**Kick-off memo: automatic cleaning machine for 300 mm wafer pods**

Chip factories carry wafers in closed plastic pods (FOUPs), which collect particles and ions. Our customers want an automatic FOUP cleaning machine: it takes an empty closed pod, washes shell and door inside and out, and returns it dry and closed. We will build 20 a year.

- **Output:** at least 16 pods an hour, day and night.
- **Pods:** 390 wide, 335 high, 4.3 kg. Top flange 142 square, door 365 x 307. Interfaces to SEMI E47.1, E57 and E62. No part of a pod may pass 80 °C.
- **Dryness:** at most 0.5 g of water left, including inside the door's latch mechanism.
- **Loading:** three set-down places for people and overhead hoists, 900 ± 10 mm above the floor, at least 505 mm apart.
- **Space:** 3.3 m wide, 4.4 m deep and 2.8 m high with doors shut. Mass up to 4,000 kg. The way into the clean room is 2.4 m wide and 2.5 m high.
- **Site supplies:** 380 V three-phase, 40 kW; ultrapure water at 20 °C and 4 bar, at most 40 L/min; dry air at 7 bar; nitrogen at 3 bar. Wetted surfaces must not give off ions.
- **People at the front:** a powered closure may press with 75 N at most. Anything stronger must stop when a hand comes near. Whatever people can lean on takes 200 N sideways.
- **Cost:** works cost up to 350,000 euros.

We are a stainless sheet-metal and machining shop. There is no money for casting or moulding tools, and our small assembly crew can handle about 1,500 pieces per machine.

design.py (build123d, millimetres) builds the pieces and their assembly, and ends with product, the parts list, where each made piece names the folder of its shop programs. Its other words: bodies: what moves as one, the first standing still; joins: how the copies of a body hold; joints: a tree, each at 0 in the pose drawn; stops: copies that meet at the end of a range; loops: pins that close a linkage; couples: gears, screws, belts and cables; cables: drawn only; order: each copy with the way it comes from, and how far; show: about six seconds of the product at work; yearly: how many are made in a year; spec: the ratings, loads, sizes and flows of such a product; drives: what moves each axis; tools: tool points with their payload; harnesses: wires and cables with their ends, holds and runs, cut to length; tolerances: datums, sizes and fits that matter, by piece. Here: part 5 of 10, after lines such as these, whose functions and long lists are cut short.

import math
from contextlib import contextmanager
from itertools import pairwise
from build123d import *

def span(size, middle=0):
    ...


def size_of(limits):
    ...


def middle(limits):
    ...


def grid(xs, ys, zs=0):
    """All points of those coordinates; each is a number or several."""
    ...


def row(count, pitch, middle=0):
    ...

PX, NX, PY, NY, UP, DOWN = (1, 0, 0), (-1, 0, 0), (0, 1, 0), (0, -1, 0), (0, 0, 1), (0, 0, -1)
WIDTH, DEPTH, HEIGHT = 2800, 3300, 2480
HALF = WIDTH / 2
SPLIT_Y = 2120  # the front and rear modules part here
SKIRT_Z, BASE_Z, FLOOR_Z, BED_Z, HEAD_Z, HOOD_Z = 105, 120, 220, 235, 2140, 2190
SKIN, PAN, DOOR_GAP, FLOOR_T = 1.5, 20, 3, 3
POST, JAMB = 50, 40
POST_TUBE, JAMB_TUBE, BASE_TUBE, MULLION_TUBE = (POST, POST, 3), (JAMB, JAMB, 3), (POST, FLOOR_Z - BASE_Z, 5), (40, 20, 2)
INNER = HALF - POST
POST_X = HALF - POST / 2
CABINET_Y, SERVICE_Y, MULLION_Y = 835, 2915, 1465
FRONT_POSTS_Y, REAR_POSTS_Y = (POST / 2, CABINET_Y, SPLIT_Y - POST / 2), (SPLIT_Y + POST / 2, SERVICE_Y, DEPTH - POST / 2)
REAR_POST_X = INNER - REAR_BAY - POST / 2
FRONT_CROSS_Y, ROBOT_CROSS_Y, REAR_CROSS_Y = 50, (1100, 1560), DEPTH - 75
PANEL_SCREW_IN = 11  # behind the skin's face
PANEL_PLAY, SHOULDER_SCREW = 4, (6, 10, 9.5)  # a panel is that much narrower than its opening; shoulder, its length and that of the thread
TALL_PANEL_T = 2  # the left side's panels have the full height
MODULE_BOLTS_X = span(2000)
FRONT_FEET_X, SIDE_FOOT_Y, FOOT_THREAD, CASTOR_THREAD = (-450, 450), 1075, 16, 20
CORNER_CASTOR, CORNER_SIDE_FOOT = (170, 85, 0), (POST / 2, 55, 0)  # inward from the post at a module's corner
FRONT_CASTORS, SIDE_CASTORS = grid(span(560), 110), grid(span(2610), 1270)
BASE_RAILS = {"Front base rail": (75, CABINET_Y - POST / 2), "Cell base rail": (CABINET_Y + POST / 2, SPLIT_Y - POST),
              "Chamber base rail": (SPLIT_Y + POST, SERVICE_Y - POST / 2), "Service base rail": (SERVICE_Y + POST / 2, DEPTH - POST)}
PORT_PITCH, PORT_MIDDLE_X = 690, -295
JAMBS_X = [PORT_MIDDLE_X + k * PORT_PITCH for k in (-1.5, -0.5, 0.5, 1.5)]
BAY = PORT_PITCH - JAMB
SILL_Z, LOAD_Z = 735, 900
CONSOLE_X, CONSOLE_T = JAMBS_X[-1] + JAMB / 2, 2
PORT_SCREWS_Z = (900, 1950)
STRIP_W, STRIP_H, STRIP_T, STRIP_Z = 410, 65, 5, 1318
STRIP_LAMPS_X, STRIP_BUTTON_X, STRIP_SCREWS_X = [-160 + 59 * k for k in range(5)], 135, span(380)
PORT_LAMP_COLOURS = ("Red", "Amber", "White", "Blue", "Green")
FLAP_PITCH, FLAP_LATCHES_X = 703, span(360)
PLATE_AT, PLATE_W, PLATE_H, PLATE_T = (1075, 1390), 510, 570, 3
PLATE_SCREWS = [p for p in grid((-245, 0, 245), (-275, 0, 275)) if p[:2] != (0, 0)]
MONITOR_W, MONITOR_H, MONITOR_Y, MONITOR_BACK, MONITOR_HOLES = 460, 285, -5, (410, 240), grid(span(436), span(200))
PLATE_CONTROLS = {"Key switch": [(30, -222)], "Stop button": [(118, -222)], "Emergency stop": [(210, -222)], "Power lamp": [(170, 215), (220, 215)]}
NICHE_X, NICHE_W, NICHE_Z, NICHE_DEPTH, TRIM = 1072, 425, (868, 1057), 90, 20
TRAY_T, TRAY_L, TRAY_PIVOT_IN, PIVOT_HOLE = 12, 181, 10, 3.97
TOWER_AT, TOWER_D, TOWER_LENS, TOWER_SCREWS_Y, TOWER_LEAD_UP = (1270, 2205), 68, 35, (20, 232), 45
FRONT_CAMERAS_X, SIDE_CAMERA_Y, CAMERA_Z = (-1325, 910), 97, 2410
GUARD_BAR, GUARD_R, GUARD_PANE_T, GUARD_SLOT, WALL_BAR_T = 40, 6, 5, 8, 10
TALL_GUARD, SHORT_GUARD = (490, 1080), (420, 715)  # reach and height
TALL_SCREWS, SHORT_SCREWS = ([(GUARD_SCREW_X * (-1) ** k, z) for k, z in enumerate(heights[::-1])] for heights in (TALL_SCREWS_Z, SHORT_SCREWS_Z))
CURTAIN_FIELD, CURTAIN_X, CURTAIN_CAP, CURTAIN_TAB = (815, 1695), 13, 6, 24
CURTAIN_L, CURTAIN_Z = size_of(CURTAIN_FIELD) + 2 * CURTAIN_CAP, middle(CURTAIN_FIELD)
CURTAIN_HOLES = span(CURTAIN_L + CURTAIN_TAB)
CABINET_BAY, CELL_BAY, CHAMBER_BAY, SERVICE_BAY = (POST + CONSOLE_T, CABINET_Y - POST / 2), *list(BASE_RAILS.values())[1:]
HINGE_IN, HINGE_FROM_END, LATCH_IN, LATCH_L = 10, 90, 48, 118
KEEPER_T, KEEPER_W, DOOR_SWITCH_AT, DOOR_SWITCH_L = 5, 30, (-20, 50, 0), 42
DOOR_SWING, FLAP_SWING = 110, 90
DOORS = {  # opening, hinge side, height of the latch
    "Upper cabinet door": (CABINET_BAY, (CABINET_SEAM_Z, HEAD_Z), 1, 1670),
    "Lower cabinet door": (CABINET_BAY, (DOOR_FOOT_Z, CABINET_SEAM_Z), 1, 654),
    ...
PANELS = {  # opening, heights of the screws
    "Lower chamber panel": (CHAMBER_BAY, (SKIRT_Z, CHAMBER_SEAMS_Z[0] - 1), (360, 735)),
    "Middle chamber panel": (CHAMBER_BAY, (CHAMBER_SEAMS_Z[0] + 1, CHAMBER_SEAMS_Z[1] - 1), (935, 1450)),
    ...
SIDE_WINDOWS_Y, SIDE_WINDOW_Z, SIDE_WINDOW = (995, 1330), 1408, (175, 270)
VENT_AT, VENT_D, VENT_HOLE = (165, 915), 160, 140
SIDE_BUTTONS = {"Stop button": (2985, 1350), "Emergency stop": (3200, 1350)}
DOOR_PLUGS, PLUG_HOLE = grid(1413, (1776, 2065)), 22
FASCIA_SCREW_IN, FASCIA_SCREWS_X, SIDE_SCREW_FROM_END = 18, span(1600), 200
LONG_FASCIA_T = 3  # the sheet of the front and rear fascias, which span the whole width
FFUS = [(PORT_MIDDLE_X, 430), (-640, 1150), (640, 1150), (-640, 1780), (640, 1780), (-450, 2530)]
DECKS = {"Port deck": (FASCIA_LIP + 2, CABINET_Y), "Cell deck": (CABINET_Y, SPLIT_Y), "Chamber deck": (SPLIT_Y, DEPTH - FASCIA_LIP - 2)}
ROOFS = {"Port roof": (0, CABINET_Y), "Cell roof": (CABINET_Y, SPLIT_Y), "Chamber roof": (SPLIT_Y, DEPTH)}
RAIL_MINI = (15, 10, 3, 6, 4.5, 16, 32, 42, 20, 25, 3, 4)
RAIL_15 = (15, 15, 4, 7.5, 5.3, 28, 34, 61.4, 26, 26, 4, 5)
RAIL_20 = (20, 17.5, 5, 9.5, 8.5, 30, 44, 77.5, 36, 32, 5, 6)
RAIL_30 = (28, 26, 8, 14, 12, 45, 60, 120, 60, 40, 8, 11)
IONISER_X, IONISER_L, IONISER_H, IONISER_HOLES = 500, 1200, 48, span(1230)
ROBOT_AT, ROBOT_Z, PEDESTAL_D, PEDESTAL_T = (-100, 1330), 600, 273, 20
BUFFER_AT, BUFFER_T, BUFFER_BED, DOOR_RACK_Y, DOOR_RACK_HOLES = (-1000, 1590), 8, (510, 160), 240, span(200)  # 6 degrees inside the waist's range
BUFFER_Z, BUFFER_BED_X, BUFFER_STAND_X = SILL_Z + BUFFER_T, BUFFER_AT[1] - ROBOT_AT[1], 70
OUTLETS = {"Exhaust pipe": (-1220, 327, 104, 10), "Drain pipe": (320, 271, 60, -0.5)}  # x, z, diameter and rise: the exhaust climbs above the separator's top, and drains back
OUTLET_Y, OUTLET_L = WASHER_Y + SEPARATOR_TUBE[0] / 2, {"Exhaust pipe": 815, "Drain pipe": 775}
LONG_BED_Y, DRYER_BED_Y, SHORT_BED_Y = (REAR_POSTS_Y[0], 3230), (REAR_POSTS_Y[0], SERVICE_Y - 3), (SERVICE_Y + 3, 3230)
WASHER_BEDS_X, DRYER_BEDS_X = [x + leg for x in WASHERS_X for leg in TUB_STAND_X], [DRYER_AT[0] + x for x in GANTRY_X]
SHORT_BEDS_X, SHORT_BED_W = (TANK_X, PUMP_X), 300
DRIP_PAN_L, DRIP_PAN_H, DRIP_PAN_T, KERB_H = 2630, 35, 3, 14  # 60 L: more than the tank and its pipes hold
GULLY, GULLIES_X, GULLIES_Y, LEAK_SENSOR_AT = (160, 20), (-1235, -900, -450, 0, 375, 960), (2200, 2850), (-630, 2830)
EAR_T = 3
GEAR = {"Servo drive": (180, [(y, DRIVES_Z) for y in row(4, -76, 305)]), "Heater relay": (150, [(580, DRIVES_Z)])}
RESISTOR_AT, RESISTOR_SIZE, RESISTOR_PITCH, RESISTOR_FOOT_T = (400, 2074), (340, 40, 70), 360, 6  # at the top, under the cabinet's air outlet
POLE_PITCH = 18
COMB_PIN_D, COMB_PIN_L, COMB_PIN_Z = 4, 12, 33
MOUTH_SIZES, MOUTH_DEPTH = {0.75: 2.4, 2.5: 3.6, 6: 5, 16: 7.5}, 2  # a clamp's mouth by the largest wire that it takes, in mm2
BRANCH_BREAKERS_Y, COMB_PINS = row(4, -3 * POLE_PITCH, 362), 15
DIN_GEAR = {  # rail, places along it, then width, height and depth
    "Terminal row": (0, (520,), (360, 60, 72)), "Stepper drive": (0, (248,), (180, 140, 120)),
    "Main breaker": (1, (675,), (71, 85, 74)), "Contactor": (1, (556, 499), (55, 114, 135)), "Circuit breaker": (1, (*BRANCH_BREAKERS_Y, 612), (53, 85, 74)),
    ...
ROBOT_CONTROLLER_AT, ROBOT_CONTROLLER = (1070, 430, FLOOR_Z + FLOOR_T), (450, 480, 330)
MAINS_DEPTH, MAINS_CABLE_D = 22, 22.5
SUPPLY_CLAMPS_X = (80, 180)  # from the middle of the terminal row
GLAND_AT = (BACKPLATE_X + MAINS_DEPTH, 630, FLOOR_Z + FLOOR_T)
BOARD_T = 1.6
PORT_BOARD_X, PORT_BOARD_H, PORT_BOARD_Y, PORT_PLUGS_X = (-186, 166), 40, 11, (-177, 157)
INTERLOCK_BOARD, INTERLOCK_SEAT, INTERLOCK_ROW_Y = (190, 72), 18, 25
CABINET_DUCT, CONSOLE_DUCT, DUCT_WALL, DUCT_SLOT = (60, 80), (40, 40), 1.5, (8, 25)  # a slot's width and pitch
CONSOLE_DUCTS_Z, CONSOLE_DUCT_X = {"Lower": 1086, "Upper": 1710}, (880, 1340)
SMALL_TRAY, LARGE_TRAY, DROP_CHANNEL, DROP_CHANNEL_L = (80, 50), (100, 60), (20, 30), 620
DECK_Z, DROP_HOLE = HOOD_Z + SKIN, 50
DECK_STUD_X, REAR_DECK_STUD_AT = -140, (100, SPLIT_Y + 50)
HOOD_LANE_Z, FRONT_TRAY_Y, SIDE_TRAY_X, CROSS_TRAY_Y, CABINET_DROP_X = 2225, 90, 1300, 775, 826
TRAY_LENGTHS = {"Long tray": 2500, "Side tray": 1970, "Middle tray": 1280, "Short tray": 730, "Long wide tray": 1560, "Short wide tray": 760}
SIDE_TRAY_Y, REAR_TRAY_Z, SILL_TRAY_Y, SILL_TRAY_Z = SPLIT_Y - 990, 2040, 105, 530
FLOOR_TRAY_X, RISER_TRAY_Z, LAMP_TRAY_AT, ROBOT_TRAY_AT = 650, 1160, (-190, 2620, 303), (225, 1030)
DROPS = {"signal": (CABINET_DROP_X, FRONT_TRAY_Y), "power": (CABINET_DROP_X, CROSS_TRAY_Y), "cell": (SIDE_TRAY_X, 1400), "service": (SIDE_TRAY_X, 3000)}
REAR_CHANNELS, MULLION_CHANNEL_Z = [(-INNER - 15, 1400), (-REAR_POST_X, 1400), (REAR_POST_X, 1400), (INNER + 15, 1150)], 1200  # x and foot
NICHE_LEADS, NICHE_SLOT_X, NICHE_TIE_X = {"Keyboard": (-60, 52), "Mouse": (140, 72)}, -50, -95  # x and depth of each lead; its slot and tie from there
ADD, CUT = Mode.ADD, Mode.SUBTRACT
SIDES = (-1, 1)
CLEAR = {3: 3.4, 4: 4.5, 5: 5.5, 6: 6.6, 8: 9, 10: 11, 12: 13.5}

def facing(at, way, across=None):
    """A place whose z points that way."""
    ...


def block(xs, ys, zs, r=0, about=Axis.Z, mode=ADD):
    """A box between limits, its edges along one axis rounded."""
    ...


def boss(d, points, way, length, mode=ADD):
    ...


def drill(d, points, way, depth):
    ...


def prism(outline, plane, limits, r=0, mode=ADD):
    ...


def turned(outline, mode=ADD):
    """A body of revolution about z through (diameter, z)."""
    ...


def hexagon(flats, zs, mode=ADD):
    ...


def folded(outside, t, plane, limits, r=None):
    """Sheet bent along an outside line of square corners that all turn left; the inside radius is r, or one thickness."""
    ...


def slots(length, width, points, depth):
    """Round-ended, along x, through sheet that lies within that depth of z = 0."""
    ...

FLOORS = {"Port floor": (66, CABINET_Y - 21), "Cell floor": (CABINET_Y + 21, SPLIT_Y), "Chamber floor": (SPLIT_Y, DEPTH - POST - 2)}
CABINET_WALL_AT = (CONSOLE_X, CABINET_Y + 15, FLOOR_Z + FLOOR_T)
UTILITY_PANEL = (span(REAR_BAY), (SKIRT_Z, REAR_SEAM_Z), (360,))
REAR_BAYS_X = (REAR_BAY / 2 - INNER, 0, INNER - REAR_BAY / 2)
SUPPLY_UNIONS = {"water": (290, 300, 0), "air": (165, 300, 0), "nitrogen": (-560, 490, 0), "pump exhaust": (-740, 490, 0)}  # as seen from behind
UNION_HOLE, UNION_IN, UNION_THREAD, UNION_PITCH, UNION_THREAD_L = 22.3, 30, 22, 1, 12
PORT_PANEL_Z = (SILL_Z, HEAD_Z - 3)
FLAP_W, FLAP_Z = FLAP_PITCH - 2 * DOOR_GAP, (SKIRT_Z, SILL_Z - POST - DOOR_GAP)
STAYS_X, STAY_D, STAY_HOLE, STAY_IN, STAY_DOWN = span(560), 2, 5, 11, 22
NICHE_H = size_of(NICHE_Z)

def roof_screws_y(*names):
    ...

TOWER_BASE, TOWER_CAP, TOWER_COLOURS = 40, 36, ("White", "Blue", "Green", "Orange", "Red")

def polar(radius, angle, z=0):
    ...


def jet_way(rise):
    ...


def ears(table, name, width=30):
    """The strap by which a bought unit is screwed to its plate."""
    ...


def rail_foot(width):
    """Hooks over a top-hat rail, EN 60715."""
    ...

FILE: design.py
def wire_entries(name, height):
    """One clamp for each wire, of that wire's size, in tiers on the upper and lower faces."""
    for mouth in sorted(set(TERMINAL_MOUTHS.get(name, {}).values())):
        with Locations(*[(x, side * height / 2, z) for (x, side, z), size in TERMINAL_MOUTHS[name].items() if size == mouth]):
            Box(mouth, 2 * MOUTH_DEPTH, mouth, mode=CUT)


def make_rail_device(name):
    width, height, depth = DIN_GEAR[name][2]
    with BuildPart() as device:
        block(span(width), span(height), (4, 0.7 * depth))
        if name in ("Computer", "Network switch"):
            with Locations(*grid(row(int(width / 8), 8), 0)):
                block(span(3), span(height), (10, depth))  # cooling fins
        else:
            block(span(width), span(0.52 * height), (4, depth))
        wire_entries(name, height)
        if name.endswith("breaker"):
            block(span(width - 8), (2, 10), (depth, depth + 9), 2, Axis.X)
        if name == "Terminal row":  # the cover over the supply's clamps, which stay live when the main breaker is off
            block(SUPPLY_CLAMPS_X, span(height), (0.7 * depth, depth + 2))
        if name in ("Circuit breaker", "Residual current breaker"):
            drill(COMB_PIN_D, grid(row(3, POLE_PITCH, (width + 1 - 3 * POLE_PITCH) / 2), height / 2, COMB_PIN_Z), NY, COMB_PIN_L + 1)
        rail_foot(width)
    return device.part


PLATE_DEVICES = {"Servo drive": (70, 168, 180, 5), "Heater relay": (240, 130, 140, 12)}  # width, height, depth, air channels


def make_plate_device(name):
    width, height, depth, channels = PLATE_DEVICES[name]
    with BuildPart() as device:
        ears(GEAR, name)
        block(span(width), span(height), (0, depth - 8), 2)
        block(span(width / 2), span(height / 2), (0, depth), 2)
        with Locations(*grid(row(channels, width / (channels + 1)), 0)):
            block(span(width / (channels + 1) / 2), span(height), (72, depth - 25), mode=CUT)
        wire_entries(name, height)
    return device.part


def make_braking_resistor():
    length, height, depth = RESISTOR_SIZE
    with BuildPart() as resistor:
        block(span(RESISTOR_PITCH + 14), span(height), (0, RESISTOR_FOOT_T), 3)
        block(span(length), span(height), (0, depth))
        with Locations(*grid(0, row(4, height / 5))):
            block(span(length), span(height / 10), (depth - 12, depth), mode=CUT)  # cooling fins
        drill(CLEAR[5], grid(span(RESISTOR_PITCH), 0), UP, RESISTOR_FOOT_T)
    return resistor.part


COMB_FEED_H = 22


def make_comb_busbar():
    feed_x = BRANCH_BREAKERS_Y[0] - BRANCH_BREAKERS_Y[2]
    with BuildPart() as comb:
        block(span(COMB_PINS * POLE_PITCH - 2), (0, 12), (8, 38), 1, Axis.X)
        block(span(3 * POLE_PITCH - 2, feed_x), (0, COMB_FEED_H), (8, 44))  # feed terminals
        drill(7, grid(row(3, POLE_PITCH, feed_x), 12, 44), DOWN, 5)
        boss(COMB_PIN_D, grid(row(COMB_PINS, POLE_PITCH), 0, COMB_PIN_Z), NY, COMB_PIN_L)
    return comb.part


def make_board_carrier():
    length, width = INTERLOCK_BOARD
    top = INTERLOCK_SEAT + BOARD_T + 0.05
    with BuildPart() as carrier:
        block(span(length + 4), span(width + 5), (4, top + 2))
        block(span(length + 0.4), span(width + 0.4), (INTERLOCK_SEAT, top), mode=CUT)
        prism([(0.5 - width / 2, top), (width / 2 - 0.5, top), (width / 2 + 0.6, top + 2), (-width / 2 - 0.6, top + 2)], Plane.YZ, span(length + 0.4), mode=CUT)
        block(span(length - 3), span(width - 3), (10, INTERLOCK_SEAT), mode=CUT)
        rail_foot(length + 4)
    return carrier.part


def make_interlock_board():
    with BuildPart() as board:
        block(span(INTERLOCK_BOARD[0]), span(INTERLOCK_BOARD[1]), (0, BOARD_T))
    return board.part


def make_mains_gland():  # M40 x 1.5, as tightened on the cable
    with BuildPart() as gland:
        turned([(29, -9), (40, -9), (40, 0), (43, 0), (43, 26), (39, 33), (30, 36), (MAINS_CABLE_D, 36), (MAINS_CABLE_D, 9), (29, 9)])
        hexagon(45, (0, 8.5))
        hexagon(45, (10, 23))
    return gland.part


EARTH_LUG_Z = 8


def make_earth_stud():
    """A welded M8 stud with its contact collar, and the nut above the room for the lug."""
    with BuildPart() as stud:
        turned([(0, 0), (18, 0), (18, EARTH_LUG_Z), (8, EARTH_LUG_Z), (8, 22), (0, 22)])
        hexagon(13, (EARTH_LUG_Z + 2, EARTH_LUG_Z + 8.5))
    return stud.part


def make_grommet():
    bore, lip, low, high = DROP_HOLE - 8, DROP_HOLE + 8, -SKIN - 2.5, 2.5
    with BuildPart() as grommet:
        turned([(bore, low), (lip - 2, low), (lip, -SKIN), (DROP_HOLE, -SKIN), (DROP_HOLE, 0), (lip, 0), (lip - 2, high), (bore, high)])
    return grommet.part


TIE_MOUNT_H = 5


def make_tie_mount():
    """The cable lies along x on its bridge."""
    with BuildPart() as mount:
        block(span(19), span(19), (0, 1.5), 2)
        block(span(10), span(5), (0, TIE_MOUNT_H))
        block(span(6), span(5), (1.5, TIE_MOUNT_H - 1.2), mode=CUT)
    return mount.part


def make_wiring_duct(name):
    """Along x, with its cover on; fingers are broken out where a bundle passes."""
    way = CABLE_WAYS[f"{name}-1"]
    (width, height), (slot, pitch) = way.section, DUCT_SLOT
    with BuildPart() as duct:
        block(span(way.length), span(width), (0, height))
        block(span(way.length), span(width - 2 * DUCT_WALL), (DUCT_WALL, height - DUCT_WALL), mode=CUT)
        for side in SIDES:
            openings, gaps = [], [gap for copy, other in CABLE_WAYS.items() if copy.startswith(name) for gap in other.gaps[side]]
            for low, high in sorted([span(slot, x) for x in row(int(way.length / pitch) - 1, pitch)] + gaps):
                if openings and low < openings[-1][1] + slot:
                    low, high = openings[-1][0], max(high, openings.pop()[1])
                openings.append((low, high))
            add([Solid.make_box(high - low, DUCT_WALL, height - 10, Plane((low, (side * (width - DUCT_WALL) - DUCT_WALL) / 2, 6))) for low, high in openings], mode=CUT, clean=False)
    return duct.part


def cable_tray(section, length):
    """A channel along x, its floor on z = 0."""
    half, height = section[0] / 2, section[1]
    with BuildPart() as tray:
        folded([(-half, height), (-half, 0), (half, 0), (half, height)], SKIN, Plane.YZ, span(length))
        for x, y, _ in grid(row(length // 600, 600), span(section[0])):
            block(span(8, x), span(12, y), (0, 6), mode=CUT)  # for a cable tie
    return tray.part


REAR_TRAY_Y, REAR_LANE_Y = DEPTH - POST - SMALL_TRAY[0] / 2, DEPTH - POST - 20


def make_long_tray():
    """Open for the grommet over the cabinet, and for the channels of the two rear posts."""
    with BuildPart() as tray:
        add(cable_tray(SMALL_TRAY, TRAY_LENGTHS["Long tray"]))
        drill(DROP_HOLE + 10, (CABINET_DROP_X, 0, 0), UP, SKIN)
        slots(50, 22, grid(span(2 * REAR_POST_X), REAR_LANE_Y - REAR_TRAY_Y), SKIN)
    return tray.part


def make_side_tray():
    with BuildPart() as tray:
        add(cable_tray(SMALL_TRAY, TRAY_LENGTHS["Side tray"]))
        drill(DROP_HOLE + 10, (DROPS["cell"][1] - SIDE_TRAY_Y, 0, 0), UP, SKIN)
    return tray.part


def make_middle_tray():
    return cable_tray(SMALL_TRAY, TRAY_LENGTHS["Middle tray"])


def make_short_tray():
    return cable_tray(SMALL_TRAY, TRAY_LENGTHS["Short tray"])


def make_long_wide_tray():
    return cable_tray(LARGE_TRAY, TRAY_LENGTHS["Long wide tray"])


def make_short_wide_tray():
    return cable_tray(LARGE_TRAY, TRAY_LENGTHS["Short wide tray"])


def make_cable_channel():
    width, height = DROP_CHANNEL
    with BuildPart() as channel:
        block(span(DROP_CHANNEL_L), span(width), (0, height))
        block(span(DROP_CHANNEL_L), span(width - 2 * SKIN), (SKIN, height), mode=CUT)
    return channel.part


def make_robot_controller():
    with BuildPart() as box:
        block(span(ROBOT_CONTROLLER[0]), span(ROBOT_CONTROLLER[1]), (15, ROBOT_CONTROLLER[2]), 6)
        boss(40, grid(span(380), span(410)), UP, 15)
        with Locations((ROBOT_CONTROLLER[0] / 2, 0, 170)), Locations(*grid(0, [20 * k for k in range(-9, 1)])):
            Box(8, 8, 200, mode=CUT)
    return box.part


# ---------------------------------------------------------------- places, bodies, joints and order

PLACES, BODIES, JOINS, JOINTS, STOPS, COUPLES, LOOPS, DRIVES, TOOLS, MATES, FLOWS = {}, {"frame": []}, [], [], [], [], [], [], [], [], []
STAYS, STEPS = [], [[]]
OUTSIDE = 4000  # far enough to be clear of the whole machine


def join(how, copies, *others):
    JOINS.extend([a, b, how] for a in (copies if isinstance(copies, list) else [copies]) for b in others)


class Module:
    """A module's own frame: pieces, screws and joints are given in it, in the order of assembly."""

    def __init__(self, place=Location(), body=None, travel=OUTSIDE):
        self.place, self.body, self.travel = place, body, travel

    def sub(self, place, body=None, travel=None):
        return Module(self.place * place, body or self.body, travel or self.travel)

    def point(self, at):
        return [round(v, 4) for v in (self.place * Pos(*at)).position]

    def way(self, way):
        return [round(v, 6) for v in (self.place * Pos(*way)).position - self.place.position]

    def copy(self, name, place, body=None):
        PLACES.setdefault(name, []).append(self.place * (place if isinstance(place, Location) else Pos(*place)))
        copy = f"{name}-{len(PLACES[name])}"
        if body or self.body:
            BODIES.setdefault(body or self.body, []).append(copy)
        return copy

    def step(self, copies, way, travel):
        if isinstance(way, str):
            STEPS[-1].append({"put": copies, "in_place": way})
        elif isinstance(way, list):
            STEPS[-1].append({"put": copies, "path": [self.way(move) for move in way]})
        else:
            STEPS[-1].append({"put": copies, "from": self.way(way), "travel": travel or self.travel})

    def aside(self, copies, move):
        """They stand that far off their places while the last step is made."""
        STEPS[-1][-1].setdefault("aside", {}).update(dict.fromkeys(copies, self.way(move)))

    def put(self, name, places=(0, 0, 0), way=UP, body=None, travel=None):
        """One copy, or a list of them, in one step."""
        copies = [self.copy(name, place, body) for place in (places if isinstance(places, list) else [places])]
        self.step(copies, way, travel)
        return copies if isinstance(places, list) else copies[0]

    def unit(self, place, way, *parts, travel=None):
        """The parts of one bought unit: (name, body) or (name, body, place within the unit)."""
        copies = [self.copy(name, place * inside[0] if inside else place, body) for name, body, *inside in parts]
        self.step(copies, way, travel)
        return copies

    def screws(self, name, points, head, body=None, then=None):
        """then: the move that brings them into the open, once they are out of their holes."""
        out = int(name.rpartition("x")[2]) + 1
        return self.put(name, [facing(p, head) for p in points], [tuple(out * v for v in head), then] if then else head, body, out)

    def screws_round(self, name, points, head):
        """One by one, each from its own side of what they hold."""
        centre = sum(map(Vector, points), Vector()) / len(points)
        for p in points:
            self.screws(name, [p], head, then=tuple((Vector(p) - centre).normalized() * 50))

    @contextmanager
    def group(self, name, way, travel=None):
        STEPS.append([])
        yield
        steps = STEPS.pop()
        STEPS[-1].append({"group": name, "steps": steps})
        self.step(["@" + name], way, travel)

    def joint(self, name, kind, on, at, axis, limits=None, stops=(), **more):
        """The body that it moves has the joint's name; stops: the pair that meets at each end, or one pair for both."""
        JOINTS.append({"name": name, "type": kind, "on": on, "moves": name, "at": self.point(at), "axis": self.way(axis), **({"range": list(limits)} if limits else {}), **more})
        STOPS.extend({"joint": name, "at": end, "between": list(pair)} for end, pair in zip(limits or (), list(stops) * 2))


def drive(joint, by, rated, peak, speed, brake=False):
    DRIVES.append({"joint": joint, "by": list(by), "rated": rated, "peak": peak, "speed": speed, "brake": brake})


MACHINE = Module()
FRONT = Module(facing((0, 0, 0), NY, PX))  # walls: x along the wall as seen from outside, y up, z outward
RIGHT = Module(facing((HALF, 0, 0), PX, PY))
LEFT = Module(facing((-HALF, 0, 0), NX, NY))
REAR = Module(facing((0, DEPTH, 0), PY, NX))
BUFFER = Module(Location((*BUFFER_AT, BUFFER_Z), (0, 0, -90)))


def weld_on(module, name, place, way, *to, body=None, travel=None):
    """TIG welds."""
    copy = module.put(name, place, way, body, travel)
    join("weld", copy, *to)
    return copy


def along_y(x, y, z):
    return Location((x, y, z), (0, 0, 90))


def base_and_posts(crosses, rails, posts_y):
    """The base grid of one module and its side posts; gives the copies by their places."""
    level, cross, rail, post = middle((BASE_Z, FLOOR_Z)), {}, {}, {}
    for y, name in crosses.items():
        cross[y] = MACHINE.copy(name, Location((0, y, level), (0, 0, 180 * (y == FRONT_POSTS_Y[-1]))))
    MACHINE.step(list(cross.values()), UP, OUTSIDE)
    for side in SIDES:
        for name in rails:
            y0, y1 = BASE_RAILS[name]
            rail[side, name] = weld_on(MACHINE, name, along_y(side * INNER, (y0 + y1) / 2, level), UP, *[c for y, c in cross.items() if y0 - POST < y < y1 + POST])
        for y in posts_y:
            if y == FRONT_POSTS_Y[0]:
                post[side, y] = weld_on(MACHINE, "Corner post", Location((side * POST_X, y + CONSOLE_T * (side > 0), BASE_Z), (0, 0, 45 + 45 * side)), UP, cross[FRONT_CROSS_Y])
            elif y == REAR_POSTS_Y[-1]:
                post[side, y] = weld_on(MACHINE, "Corner post", Location((side * POST_X, y, BASE_Z), (0, 0, 225 - 45 * side)), UP, rail[side, rails[-1]])
            else:
                post[side, y] = weld_on(MACHINE, "Wall post", Location((side * POST_X, y, BASE_Z), (0, 0, 90 * side)), UP, cross[y])
    return cross, rail, post


def location_of(copy):
    name, _, number = copy.rpartition("-")
    return PLACES[name][int(number) - 1]


def place_of(copy):
    return location_of(copy).position


def on(copy, *at):
    """A point of that copy, in the machine's frame."""
    return tuple(round(v, 2) + 0.0 for v in (location_of(copy) * Pos(*at)).position)


def nearest(name, at):
    return f"{name}-{1 + min(range(len(PLACES[name])), key=lambda k: math.dist(PLACES[name][k].position, at))}"


CABLE_WAYS = {}


class CableWay:
    """The room inside a duct, tray or channel."""

    def __init__(self, copy, section, length):
        plane = Plane(location_of(copy))
        self.origin, self.axes = tuple(plane.origin), [tuple(axis) for axis in (plane.x_dir, plane.y_dir, plane.z_dir)]
        self.section, self.length, self.gaps = section, length, {side: [] for side in SIDES}
        CABLE_WAYS[copy] = self

    def local(self, point):
        return [sum((p - o) * a for p, o, a in zip(point, self.origin, axis)) for axis in self.axes]

    def holds(self, start, end):
        """The length of that straight which lies along it."""
        ends = self.local(start), self.local(end)
        if any(abs(y) > self.section[0] / 2 or not 0 < z < self.section[1] for _, y, z in ends):
            return 0
        return abs(size_of([max(-self.length / 2, min(self.length / 2, x)) for x, _, _ in ends]))

    def open_for(self, start, end, gap):
        """Notes where that straight passes a side wall."""
        (x0, y0, z0), (x1, y1, z1) = self.local(start), self.local(end)
        for side, wall in zip(SIDES, span(self.section[0])):
            if (y0 - wall) * (y1 - wall) < 0:
                share = (wall - y0) / (y1 - y0)
                x, z = x0 + share * (x1 - x0), z0 + share * (z1 - z0)
                if abs(x) < self.length / 2 and 0 < z < self.section[1]:
                    self.gaps[side].append(span(gap, x))


def weld_tray(name, place, *to, way=UP):
    CableWay(weld_on(MACHINE, name, place, way, *to), LARGE_TRAY if "wide" in name else SMALL_TRAY, TRAY_LENGTHS[name])


def weld_channel(post, at, out):
    """Upright, its open side on the post's face; at: its foot on that face."""
    place = facing(Vector(at) + Vector(out) * DROP_CHANNEL[1] + (0, 0, DROP_CHANNEL_L / 2), -Vector(out), UP)
    from_under_the_bar = [(-math.copysign(60, at[0]), 0, 0)] if post.startswith("Corner") else []
    CableWay(weld_on(MACHINE, "Cable channel", place, [tuple(Vector(out) * 100), *from_under_the_bar, (0, 0, OUTSIDE)], post), DROP_CHANNEL, DROP_CHANNEL_L)


def stick_duct(module, name, section, length, place, to, way=UP):
    duct = module.put(name, place, way)
    join("glue", duct, to)  # by its adhesive back
    CableWay(duct, section, length)


def feet_and_castors(posts, cross, feet=(), castors=()):
    """Under one module. feet, castors: those besides the posts' own, each (x, y, the tube over it)."""
    ends = [pick(place_of(post).Y for post in posts) for pick in (min, max)]
    feet, studs, wheels = list(feet), [], [(x, y, SKIRT_Z) for x, y, _ in castors]
    for post in posts:
        x, y, _ = place_of(post)
        if abs(x) < INNER or ends[0] + POST < y < ends[1] - POST:
            feet += [(x, y, post)] * (y not in (CABINET_Y, SERVICE_Y))
            continue
        across, along = -math.copysign(1, x), math.copysign(1, middle(ends) - y)
        plate = weld_on(MACHINE, "Corner plate", facing((x, y, middle((SKIRT_Z, BASE_Z))), (0, 0, across * along), (across, 0, 0)), DOWN, post, cross[min(cross, key=lambda c: abs(c - y))])
        studs.append((*on(plate, *CORNER_SIDE_FOOT)[:2], 0) if y == FRONT_POSTS_Y[-1] else (x, y, 0))
        wheels.append((*on(plate, *CORNER_CASTOR)[:2], SKIRT_Z))
    for x, y, tube in feet:
        weld_on(MACHINE, "Foot plate", (x, y, SKIRT_Z), DOWN, tube)
    for x, y, tube in castors:
        weld_on(MACHINE, "Castor plate", (x, y, BASE_Z), DOWN, tube)
    MACHINE.put("Castor", wheels, DOWN)
    MACHINE.put("Levelling foot", studs + [(x, y, 0) for x, y, _ in feet], DOWN)


FRAME = {}  # copies that later pieces are welded to


def floor_tray(name, side, *sheets):
    """Before (-1) or behind (1) the joint of the modules."""
    weld_tray(name, along_y(FLOOR_TRAY_X, SPLIT_Y + side * (TRAY_LENGTHS[name] / 2 + 2), FLOOR_Z + FLOOR_T), *sheets, way=[(0, 0, 20), (0, -OUTSIDE, 0)] if side > 0 else UP)


def build_rear_frame():
    top = HEAD_Z + POST / 2
    cross, rail, post = base_and_posts({REAR_POSTS_Y[0]: "Base member", SERVICE_Y: "Base member", REAR_CROSS_Y: "Robot base member"}, ("Chamber base rail", "Service base rail"), REAR_POSTS_Y)
    for side in SIDES:
        post[side, "rear"] = weld_on(MACHINE, "Wall post", Location((side * REAR_POST_X, REAR_POSTS_Y[-1], BASE_Z), (0, 0, 180)), UP, cross[REAR_CROSS_Y])
    FRAME["drip pan"] = weld_on(MACHINE, "Drip pan", (0, middle(CHAMBER_BAY), FLOOR_Z - DRIP_PAN_H), UP, cross[REAR_POSTS_Y[0]], cross[SERVICE_Y])
    sheet = FRAME["chamber floor"] = weld_on(MACHINE, "Chamber floor", (0, middle(FLOORS["Chamber floor"]), FLOOR_Z), UP, *cross.values())
    FRAME["washer beds"] = weld_on(MACHINE, "Washer bed", grid(WASHER_BEDS_X, middle(LONG_BED_Y), FLOOR_Z), UP, sheet, *cross.values())
    FRAME["dryer beds"] = weld_on(MACHINE, "Dryer bed", grid(DRYER_BEDS_X, middle(DRYER_BED_Y), FLOOR_Z), UP, sheet, cross[REAR_POSTS_Y[0]], cross[SERVICE_Y])
    weld_on(MACHINE, "Short bed", grid(SHORT_BEDS_X, middle(SHORT_BED_Y), FLOOR_Z), UP, sheet, cross[SERVICE_Y], cross[REAR_CROSS_Y])
    weld_on(MACHINE, "Earth stud", (FLOOR_TRAY_X, 3060, FLOOR_Z + FLOOR_T), UP, FRAME["chamber floor"])
    bars = [weld_on(MACHINE, "Short top bar", facing((side * POST_X, middle((SPLIT_Y, DEPTH)), top), (0, 0, -side), NY), UP, *[post[side, y] for y in REAR_POSTS_Y]) for side in SIDES]
    end = weld_on(MACHINE, "End top bar", Location((0, REAR_POSTS_Y[-1], top), (0, 0, 180)), UP, *bars, post[-1, "rear"], post[1, "rear"])
    FRAME["rear ceiling"] = weld_on(MACHINE, "Ceiling bar", grid(0, REAR_POSTS_Y[:2], top), UP, *bars) + [end]
    FRAME.update(post)
    feet_and_castors(post.values(), cross)
    weld_on(MACHINE, "Drain coupling", facing((GULLIES_X[0], middle(CHAMBER_BAY), FLOOR_Z - DRIP_PAN_H + DRIP_PAN_T), DOWN), DOWN, FRAME["drip pan"])


def build_front_frame():
    top = HEAD_Z + POST / 2
    with MACHINE.group("front frame", NY):
        crosses = {FRONT_CROSS_Y: "Base member", CABINET_Y: "Base member", **dict.fromkeys(ROBOT_CROSS_Y, "Robot base member"), FRONT_POSTS_Y[-1]: "Base member"}
        cross, rail, post = base_and_posts(crosses, ("Front base rail", "Cell base rail"), FRONT_POSTS_Y)
        FRAME["robot crosses"] = [cross[y] for y in ROBOT_CROSS_Y]
        FRAME["front base"] = cross[FRONT_CROSS_Y]
        FRAME["port floor"] = weld_on(MACHINE, "Port floor", (0, middle(FLOORS["Port floor"]), FLOOR_Z), UP, cross[FRONT_CROSS_Y], *[rail[side, "Front base rail"] for side in SIDES])
        sheet = weld_on(MACHINE, "Cell floor", (0, middle(FLOORS["Cell floor"]), FLOOR_Z), UP, *list(cross.values())[2:])
        floor_tray("Long wide tray", -1, sheet, FRAME["port floor"])
        weld_tray("Short tray", (*ROBOT_TRAY_AT, FLOOR_Z + FLOOR_T), sheet)
        MACHINE.put("Mains gland", GLAND_AT)
        MACHINE.put("Gland nut", facing((*GLAND_AT[:2], FLOOR_Z), DOWN), DOWN)
        studs = weld_on(MACHINE, "Sill stud", grid(JAMBS_X[1:], 45, FLOOR_Z), UP, cross[FRONT_CROSS_Y])
        weld_tray("Side tray", (CONSOLE_X - 10 - TRAY_LENGTHS["Side tray"] / 2, SILL_TRAY_Y, SILL_TRAY_Z), *studs)
        FRAME["sill"] = weld_on(MACHINE, "Sill", (middle((-INNER, CONSOLE_X)), POST / 2, SILL_Z - POST / 2), UP, *studs, post[-1, POST / 2])
        jambs = [weld_on(MACHINE, name, (x, JAMB / 2, SILL_Z), UP, FRAME["sill"]) for name, x in zip(("Outer jamb", "Inner jamb", "Inner jamb", "Outer jamb"), JAMBS_X)]
        corner = weld_on(MACHINE, "Cabinet post", (JAMBS_X[-1], CABINET_Y, FLOOR_Z), UP, cross[CABINET_Y])
        weld_on(MACHINE, "Track beam", (middle((-INNER, CONSOLE_X - JAMB)), CABINET_Y, SILL_Z - POST / 2), UP, corner, post[-1, CABINET_Y])
        FRAME["mullion"] = weld_on(MACHINE, "Mullion", (HALF - PAN - KEEPER_T - MULLION_TUBE[0] / 2, MULLION_Y, FLOOR_Z), UP, rail[1, "Cell base rail"])
        weld_channel(FRAME["mullion"], (HALF - PAN - KEEPER_T - MULLION_TUBE[0] + 0.4, MULLION_Y, MULLION_CHANNEL_Z), NX)  # on its round corners
        FRAME["cabinet wall"] = weld_on(MACHINE, "Cabinet wall", CABINET_WALL_AT, UP, corner, jambs[-1], post[1, CABINET_Y])
        bars = [weld_on(MACHINE, "Long top bar", facing((side * POST_X, SPLIT_Y / 2, top), (0, 0, side), PY), UP, *[post[side, y] for y in FRONT_POSTS_Y]) for side in SIDES]
        join("weld", FRAME["mullion"], bars[1])
        FRAME["front ceiling"] = [weld_on(MACHINE, "End top bar", (0, POST / 2, top), UP, *bars, *jambs)] + weld_on(MACHINE, "Ceiling bar", grid(0, (CABINET_Y, MULLION_Y), top), UP, *bars)
        FRAME["front ceiling"].append(weld_on(MACHINE, "Ceiling bar", Location((0, FRONT_POSTS_Y[-1], top), (0, 0, 180)), UP, *bars))
        FRAME.update(post, jambs=jambs)
        feet = [(x, FRONT_CROSS_Y, cross[FRONT_CROSS_Y]) for x in FRONT_FEET_X] + [(side * INNER, SIDE_FOOT_Y, rail[side, "Cell base rail"]) for side in SIDES] + [(ROBOT_AT[0], y, cross[y]) for y in ROBOT_CROSS_Y]
        castors = [(x, y, cross[FRONT_CROSS_Y]) for x, y, _ in FRONT_CASTORS] + [(x, y, rail[side, "Cell base rail"]) for side, (x, y, _) in zip(SIDES, SIDE_CASTORS)]
        feet_and_castors(post.values(), cross, feet, castors)
    for z, wall in ((middle((BASE_Z, FLOOR_Z)), BASE_TUBE[2]), (top, POST_TUBE[2])):
        MACHINE.screws("Cap screw M10x25", grid(MODULE_BOLTS_X, SPLIT_Y + wall, z), PY, then=(0, POST, 0))
        MACHINE.put("Nut M10", [facing(p, NY, PX) for p in grid(MODULE_BOLTS_X, SPLIT_Y - wall, z)], NY, travel=POST + 20)


def hang_door(wall, name, body, hinges, hinge, swing, post, latches, striker):
    """wall: a frame in the middle of the door's face; hinges: their places; latches: (x, y, the way the cam points in degrees)."""
    flap = name == "Front flap"  # offered up low with its latches in, and raised until their cams are behind the keeper
    for x, y, turn in latches:
        seat = wall.sub(Location((x, y, -PAN - KEEPER_T), (0, 0, turn)) * Pos(LATCH_IN + DOOR_GAP, 0, 0))
        keeper = striker if " keeper-" in striker else weld_on(seat, "Keeper", (0, 0, 0), UP, striker)
    if not flap:
        seat.put("Door switch", DOOR_SWITCH_AT, [(0, 0, -25), (-60, 0, 0), (0, 0, OUTSIDE)])
    with wall.group(body, [(0, -20, 0), (0, 0, OUTSIDE)] if flap else UP):
        leaf = wall.put(name, body=body)
        pairs = [wall.unit(place, DOWN, (f"{hinge} arm", None), ("Hinge block" if swing == DOOR_SWING else "Square hinge block", body)) for place in hinges]
        names = [f"{body} latch" + (f" {k + 1}" if len(latches) > 1 else "") for k in range(len(latches))]
        units = [wall.unit(Pos(x, y, 0), [(0, 0, 22), (0, -40, 0), (0, 0, OUTSIDE)] if flap else UP, ("Latch housing", body), ("Latch handle", latch), *[("Latch cam", latch, Location((0, 0, -PAN - KEEPER_T), (0, 0, turn)))] * flap)
                 for (x, y, turn), latch in zip(latches, names)]
    for fixed, moving in pairs:
        join("weld", fixed, post)
        join("weld", moving, leaf)
    if flap:
        seat.put("Door switch", DOOR_SWITCH_AT, [(0, 0, -60), (200, 0, 0), (0, 0, OUTSIDE)])
    for (x, y, turn), latch, (housing, handle, *_) in zip(latches, names, units):
        if not flap:
            wall.put("Latch cam", Location((x, y, -PAN - KEEPER_T), (0, 0, turn)), [(0, 0, -50), polar(-40, turn)], latch)
        join("snap", housing, leaf)
        wall.joint(latch, "hinge", body, (x, y, 0), UP, (0, 90), [(handle, housing)], holds_by="hand")
    wall.sub(hinges[0]).joint(body, "hinge", "frame", (0, 0, 0), DOWN, (0, swing), [(leaf, keeper), (leaf, post) if swing == DOOR_SWING else pairs[0][::-1]], after=dict.fromkeys(names, 90), holds_by="hand")
    return leaf


def side_door(wall, name, post, striker, body=None):
    swing = FLAP_SWING if name == "Service door" else DOOR_SWING  # its buttons must stay clear of the post
    along, up, side, latch_z = DOORS[name]
    at, half = wall.sub(Pos(middle(along), middle(up), 0)), size_of(along) / 2 - DOOR_GAP
    heights = (max(up[0], FLOOR_Z) + HINGE_FROM_END, up[1] - HINGE_FROM_END + 30)
    hinges = [facing((side * (half - HINGE_IN), z - middle(up), -HINGE_IN), (0, -side, 0), (-side, 0, 0)) for z in heights]
    return hang_door(at, name, body or name.lower(), hinges, "Hinge", swing, post, [(-side * (half - LATCH_IN), latch_z - middle(up), 90 + 90 * side)], striker)


def fit_control(wall, name, at, sheet, body=None):
    """A 22 mm control through a sheet of that thickness, with its nut behind."""
    x, y, z = at
    if name == "Emergency stop":
        wall.put("Stop collar", at, UP, body)
    wall.put(name, (x, y, z + 2 * (name == "Emergency stop")), UP, body)
    wall.put("Panel nut M22", facing((x, y, z - sheet), DOWN), DOWN, body, 60)


def screw_panel(wall, name, along, up, heights, sheet=SKIN, way=UP):
    wall.put(name, (middle(along), middle(up), 0), way)
    panel_screws(wall, along, heights, sheet)


def panel_screws(wall, along, heights, sheet=SKIN):
    wall.screws("Button screw M5x8", grid(along[0] + sheet, heights, -PANEL_SCREW_IN), PX, then=(20, 0, -48))
    wall.put("Shoulder screw", [facing(p, NX) for p in grid(along[1], heights, -PANEL_SCREW_IN)], [(-SHOULDER_SCREW[2] - PANEL_PLAY - sheet - 1, 0, 0), (-20, 0, -48)])


def build_console():
    panel = FRAME["console"]
    tray = MACHINE.sub(Pos(NICHE_X, TRAY_PIVOT_IN, NICHE_Z[0] + TRAY_T / 2))
    niche = weld_on(MACHINE, "Keyboard niche", facing((NICHE_X, NICHE_DEPTH, middle(NICHE_Z)), PY, NX), [(20, 0, 0), (0, 100, 0), (OUTSIDE, 0, 0)], panel)
    trim = FRONT.put("Niche trim", (NICHE_X, middle(NICHE_Z), 0))
    catch = tray.put("Tray catch", (NICHE_W / 2 - 20, TRAY_T / 2, NICHE_H - TRAY_T / 2), NY)
    board = tray.put("Keyboard tray", way=NY, body="keyboard tray")
    for side in SIDES:
        join("press", tray.put("Tray pivot", facing((side * (NICHE_W / 2 + 3), 0, 0), (-side, 0, 0)), (side, 0, 0), "keyboard tray", 20), board)
    join("glue", trim, panel)
    join("glue", catch, niche)
    join("glue", [tray.put("Keyboard", (NICHE_LEADS["Keyboard"][0], -100, -2), [(0, 0, 20), (0, -OUTSIDE, 0)], "keyboard tray"), tray.put("Mouse", (NICHE_LEADS["Mouse"][0], -98, -2), [(0, 0, 20), (0, -OUTSIDE, 0)], "keyboard tray")], board)  # foam tape
    tray.joint("keyboard tray", "hinge", "frame", (0, 0, 0), NX, (0, 90), [(board, trim), (board, catch)], holds_by="hand")
    for z in CONSOLE_DUCTS_Z.values():
        stick_duct(MACHINE, "Console duct", CONSOLE_DUCT, size_of(CONSOLE_DUCT_X), facing((middle(CONSOLE_DUCT_X), CONSOLE_T, z), PY, PX), panel, [(0, 200, 0), (OUTSIDE, 0, 0)])
    plate = FRONT.sub(Pos(*PLATE_AT, 0))
    with plate.group("console", UP):
        plate.put("Console plate")
        join("glue", *plate.unit(Pos(0, MONITOR_Y, PLATE_T), UP, ("Monitor", None), ("Monitor screen", None)))
        plate.screws("Button screw M4x8", [(x, y + MONITOR_Y, 0) for x, y, _ in MONITOR_HOLES], DOWN)
        for name, places in PLATE_CONTROLS.items():
            for p in places:
                fit_control(plate, name, (*p, PLATE_T), PLATE_T)
    plate.screws("Button screw M4x8", [(x, y, PLATE_T) for x, y, _ in PLATE_SCREWS], UP)

def build_port_panel(number, x):
    wall = FRONT.sub(Pos(x, 0, 0))
    with wall.group(f"port panel {number}", UP):
        wall.put("Port panel", (0, middle(PORT_PANEL_Z), 0))
        wall.put("Lamp strip", (0, STRIP_Z, 0))
        wall.screws("Button screw M4x6", grid(STRIP_SCREWS_X, STRIP_Z, -SKIN), DOWN)
        lamps = [wall.put(f"{colour} port lamp", (at, STRIP_Z, STRIP_T)) for colour, at in zip(PORT_LAMP_COLOURS, STRIP_LAMPS_X)]
        button = wall.put("Access button", (STRIP_BUTTON_X, STRIP_Z, STRIP_T))
        join("solder", [*lamps, button], wall.put("Port board", facing((0, STRIP_Z, -PORT_BOARD_Y), DOWN, PX), DOWN))
    panel_screws(wall, span(BAY), PORT_SCREWS_Z)


def build_guard(number, kind, curtain_side=0):
    (reach, height), screws = (TALL_GUARD, TALL_SCREWS) if kind == "Tall" else (SHORT_GUARD, SHORT_SCREWS)
    at, half = MACHINE.sub(Pos(JAMBS_X[number], 0, SILL_Z)), GUARD_BAR / 2
    with at.group(f"guard {number + 1}", NY):
        stile = at.put(f"{kind} guard stile", (0, half - reach, GUARD_BAR))
        for z, turn, across in ((half, 180, PX), (height - half, 0, NX)):
            corner = weld_on(at, "Guard corner", Location((0, half - reach, z), (0, turn, 0)), NY, stile)
            weld_on(at, f"{kind} guard rail", facing((0, -WALL_BAR_T, z), NY, across), PY, corner)
        pane = at.put(f"{kind} guard pane", way=PY)
        join("glue", at.put(f"{kind} pane gasket", way=PX), pane)
        at.put(f"{kind} wall bar", way=PY)
        at.screws("Countersunk screw M6x20", grid(0, 0, (half, height - half)), PY)
        if curtain_side:
            x, y, z = curtain_side * CURTAIN_X, GUARD_BAR - reach, CURTAIN_Z - SILL_Z
            at.put("Light curtain", Location((x, y, z), (0, 90 - 90 * curtain_side, 0)), (curtain_side, 0, 0))
            at.screws("Button screw M4x8", grid(x, y + 3, [z + h for h in CURTAIN_HOLES]), PY)
    for side in SIDES:
        at.screws("Button screw M5x16", [(x, -WALL_BAR_T, z) for x, z in screws if side * x > 0], NY, then=(30 * side, -20, 0))


def build_hood():
    bar = MACHINE.sub(Pos(IONISER_X, MULLION_Y, HEAD_Z))
    bar.put("Ioniser", way=[(0, 0, -5), (0, 250, 0)])
    bar.screws("Button screw M5x8", grid(IONISER_HOLES, 0, -EAR_T), DOWN, then=(0, 250, 0))
    front, rear = FRAME["front ceiling"], FRAME["rear ceiling"]
    long, short = span(SPLIT_Y - 2 * SIDE_SCREW_FROM_END), span(DEPTH - SPLIT_Y - 2 * SIDE_SCREW_FROM_END)
    sheet = {FRONT: LONG_FASCIA_T, REAR: LONG_FASCIA_T, LEFT: CONSOLE_T, RIGHT: CONSOLE_T}
    for wall, name, along, screws in ((FRONT, "Front fascia", 0, FASCIA_SCREWS_X), (REAR, "Rear fascia", 0, FASCIA_SCREWS_X), (RIGHT, "Right fascia", SPLIT_Y / 2, long), (LEFT, "Left fascia", -SPLIT_Y / 2, long),
                                      (RIGHT, "Chamber fascia", middle((SPLIT_Y, DEPTH)), short), (LEFT, "Chamber fascia", -middle((SPLIT_Y, DEPTH)), short)):
        at = wall.sub(Pos(along, HOOD_Z, 0))
        at.put(name)
        at.screws("Button screw M5x8", grid(screws, sheet[wall], -FASCIA_SCREW_IN), PY, then=(0, 0, -40))
    port_at, cell_at, chamber_at = ((0, middle(limits), HOOD_Z) for limits in DECKS.values())
    with MACHINE.group("front decks", UP):  # welded and washed on the bench
        port = MACHINE.put("Port deck", port_at)
        cell = weld_on(MACHINE, "Cell deck", cell_at, UP, port)
        weld_tray("Long tray", (0, FRONT_TRAY_Y, DECK_Z), port)
        weld_tray("Short tray", (CABINET_DROP_X / 2, CROSS_TRAY_Y, DECK_Z), port)
        weld_tray("Middle tray", along_y(0, cell_at[1], DECK_Z), cell)
        weld_tray("Side tray", along_y(SIDE_TRAY_X, SIDE_TRAY_Y, DECK_Z), port, cell)
        FRAME["deck studs"] = [weld_on(MACHINE, "Earth stud", (DECK_STUD_X, CROSS_TRAY_Y, DECK_Z), UP, port)]
    with MACHINE.group("rear deck", UP):
        chamber = MACHINE.put("Chamber deck", chamber_at)
        weld_tray("Short tray", along_y(SIDE_TRAY_X, middle(CHAMBER_BAY), DECK_Z), chamber)
        FRAME["deck studs"].append(weld_on(MACHINE, "Earth stud", (*REAR_DECK_STUD_AT, DECK_Z), UP, chamber))
    decks = dict(zip(DECKS, (port, cell, chamber)))
    for laid, bars in zip(decks.values(), (front[:2], front[1:], rear)):
        join("glue", laid, *bars)  # clean-room sealant, which also keeps the hood's air out of the cell
    for name, (y0, y1) in DECKS.items():
        join("snap", MACHINE.put("Grommet", [(x, y, DECK_Z) for x, y in DROPS.values() if y0 < y < y1]), decks[name])
    for wall, along in (*[(FRONT, x) for x in FRONT_CAMERAS_X], (RIGHT, SIDE_CAMERA_Y)):
        wall.unit(Pos(along, CAMERA_Z, 0), UP, ("Camera", None), ("Camera dome", None))
        wall.put("Panel nut M22", facing((along, CAMERA_Z, -sheet[wall]), DOWN), DOWN, travel=40)
    tower = FRONT.sub(Pos(*TOWER_AT, 0))
    tower.unit(Pos(), UP, ("Signal tower", None), *[(f"{colour} lens", None, Pos(0, TOWER_BASE + k * TOWER_LENS, 0)) for k, colour in enumerate(TOWER_COLOURS)])
    tower.screws("Button screw M4x8", grid(0, TOWER_SCREWS_Y, -LONG_FASCIA_T), DOWN, then=(0, 0, -40))
    for name, (y0, y1) in DECKS.items():
        join("rests", MACHINE.put("Fan filter unit", [(x, y, HOOD_Z + SKIN) for x, y in FFUS if y0 < y < y1]), decks[name])
    for name, limits in ROOFS.items():
        MACHINE.put(name, (0, middle(limits), HEIGHT))
    MACHINE.screws("Button screw M4x6", grid(span(WIDTH - 2 * FASCIA_SCREW_IN), roof_screws_y(*ROOFS), HEIGHT), UP)


POST_TIE_X = INNER + 14
DOOR_TIES = {  # mounts on the leaf with the cable's way, the mount on the hinge post, and the way that it faces
    "Lower cabinet door": ([((480, VENT_AT[1]), PX), ((740, 840), PY)], (CABINET_BAY[1], 760), NY),
    "Service door": ([((3010, 1150), PY)], (SERVICE_BAY[0], 1070), PY),
}


def build_skin():
    for name, (along, up, heights) in PANELS.items():
        if name.startswith("Left"):
            screw_panel(LEFT, name, (-along[1], -along[0]), up, heights, TALL_PANEL_T)
        else:
            screw_panel(RIGHT, name, along, up, heights)
    for name, x in zip(("Exhaust panel", "Supply panel", "Pump panel"), REAR_BAYS_X):
        out, _, up = jet_way(OUTLETS["Exhaust pipe"][3] * (name == "Exhaust panel"))
        screw_panel(REAR.sub(Pos(-x, 0, 0)), name, *UTILITY_PANEL, way=(0, up, out))
    join("press", Module(location_of(FRAME["Drain pipe"])).put("Drain trap", facing((0, 0, OUTLET_L["Drain pipe"]), NX, NY)), FRAME["Drain pipe"])
    for at in SUPPLY_UNIONS.values():
        fit_control(REAR, "Supply union", at, SKIN)
    for name, medium in (("Inlet valve", "water"), ("Nitrogen regulator", "nitrogen")):
        REAR.put(name, facing((*SUPPLY_UNIONS[medium][:2], -UNION_IN), DOWN, NX), [(0, 0, -40), (0, 300, 0)])
    rear_posts = [FRAME[-1, REAR_POSTS_Y[-1]], FRAME[-1, "rear"], FRAME[1, "rear"], FRAME[1, REAR_POSTS_Y[-1]]]
    for post, (x, z) in zip(rear_posts, REAR_CHANNELS):
        weld_channel(post, (x, DEPTH - POST, z), NY)
    for k, x in enumerate(REAR_BAYS_X):
        side_door(REAR.sub(Pos(-x, 0, 0)), "Rear door", rear_posts[k + 1], rear_posts[k], f"rear door {k + 1}")
    weld_tray("Long tray", (0, REAR_TRAY_Y, REAR_TRAY_Z), *rear_posts[1:3])
    mullion = weld_on(RIGHT, "Mullion keeper", (MULLION_Y, 0, -PAN - KEEPER_T), UP, FRAME["mullion"])
    posts = {"Upper cabinet door": (FRAME[1, CABINET_Y], FRAME[1, POST / 2]), "Lower cabinet door": (FRAME[1, CABINET_Y], FRAME[1, POST / 2]), "Service door": (FRAME[1, SERVICE_Y], rear_posts[-1]),
             **dict.fromkeys(("Front top door", "Window door"), (FRAME[1, CABINET_Y], mullion)), **dict.fromkeys(("Rear top door", "Cell door"), (FRAME[1, FRONT_POSTS_Y[-1]], mullion))}
    leaf = {name: side_door(RIGHT, name, *pair) for name, pair in posts.items()}
    join("glue", RIGHT.put("Side window", grid(SIDE_WINDOWS_Y, SIDE_WINDOW_Z), DOWN, "window door", 70), leaf["Window door"])  # acrylic foam tape
    join("snap", RIGHT.put("Cabinet vent", (*VENT_AT, 0), UP, "lower cabinet door"), leaf["Lower cabinet door"])
    join("snap", RIGHT.put("Probe plug", DOOR_PLUGS, UP, "front top door"), leaf["Front top door"])
    for name, at in SIDE_BUTTONS.items():
        fit_control(RIGHT, name, (*at, 0), SKIN, "service door")
    for name, (on_leaf, (y, z), out) in DOOR_TIES.items():
        join("glue", RIGHT.put("Tie mount", [facing((*at, -SKIN), DOWN, along) for at, along in on_leaf], DOWN, name.lower(), 60), leaf[name])
        join("glue", MACHINE.put("Tie mount", facing((POST_TIE_X, y, z), out, UP), [tuple(20 * v for v in out), (-60, 0, 0)]), posts[name][0])


def build_flaps():
    keeper = weld_on(FRONT, "Flap keeper", (PORT_MIDDLE_X, FLAP_Z[1] + DOOR_GAP, -PAN - KEEPER_T), UP, FRAME["sill"])
    for k in range(3):
        at, half = FRONT.sub(Pos(PORT_MIDDLE_X + (k - 1) * FLAP_PITCH, middle(FLAP_Z), 0)), size_of(FLAP_Z) / 2
        hinges = [facing((x, HINGE_IN - half, -HINGE_IN), NX, PY) for x in span(FLAP_W - 2 * HINGE_FROM_END)]
        hang_door(at, "Front flap", f"flap {k + 1}", hinges, "Flap hinge", FLAP_SWING, FRAME["front base"], [(x, half - LATCH_IN, 90) for x in FLAP_LATCHES_X], keeper)
        for x in STAYS_X:  # wire ropes 770 long with swaged eyes, 2.2 kN: they are taut before the hinges reach their stops
            ends = (("frame", (x, half + DOOR_GAP - STAY_DOWN, -PAN), UP), (f"flap {k + 1}", (x, half - SKIN, -STAY_IN), PY))
            STAYS.append({"d": STAY_D, "finish": "stainless steel", "through": [[body, at.point(p), at.way(way)] for body, p, way in ends]})


def build_guards():
    for number, (kind, side) in enumerate((("Tall", 1), ("Short", 0), ("Short", 0), ("Tall", -1))):
        build_guard(number, kind, side)


def fit_guide(module, name, rail, holes, screw, body, along, way=PX):
    """A rail in the module's own frame, and its carriage; gives the carriage's frame."""
    module.put(name)
    module.screws(screw, grid(holes, 0, rail[1] - rail[4]), UP, then=(0, 0, rail[1]))
    module.put({RAIL_MINI: "Mini carriage", RAIL_15: "Carriage 15", RAIL_20: "Carriage 20", RAIL_30: "Carriage 30"}[rail], (along, 0, 0), way, body)
    return module.sub(Pos(along, 0, 0))
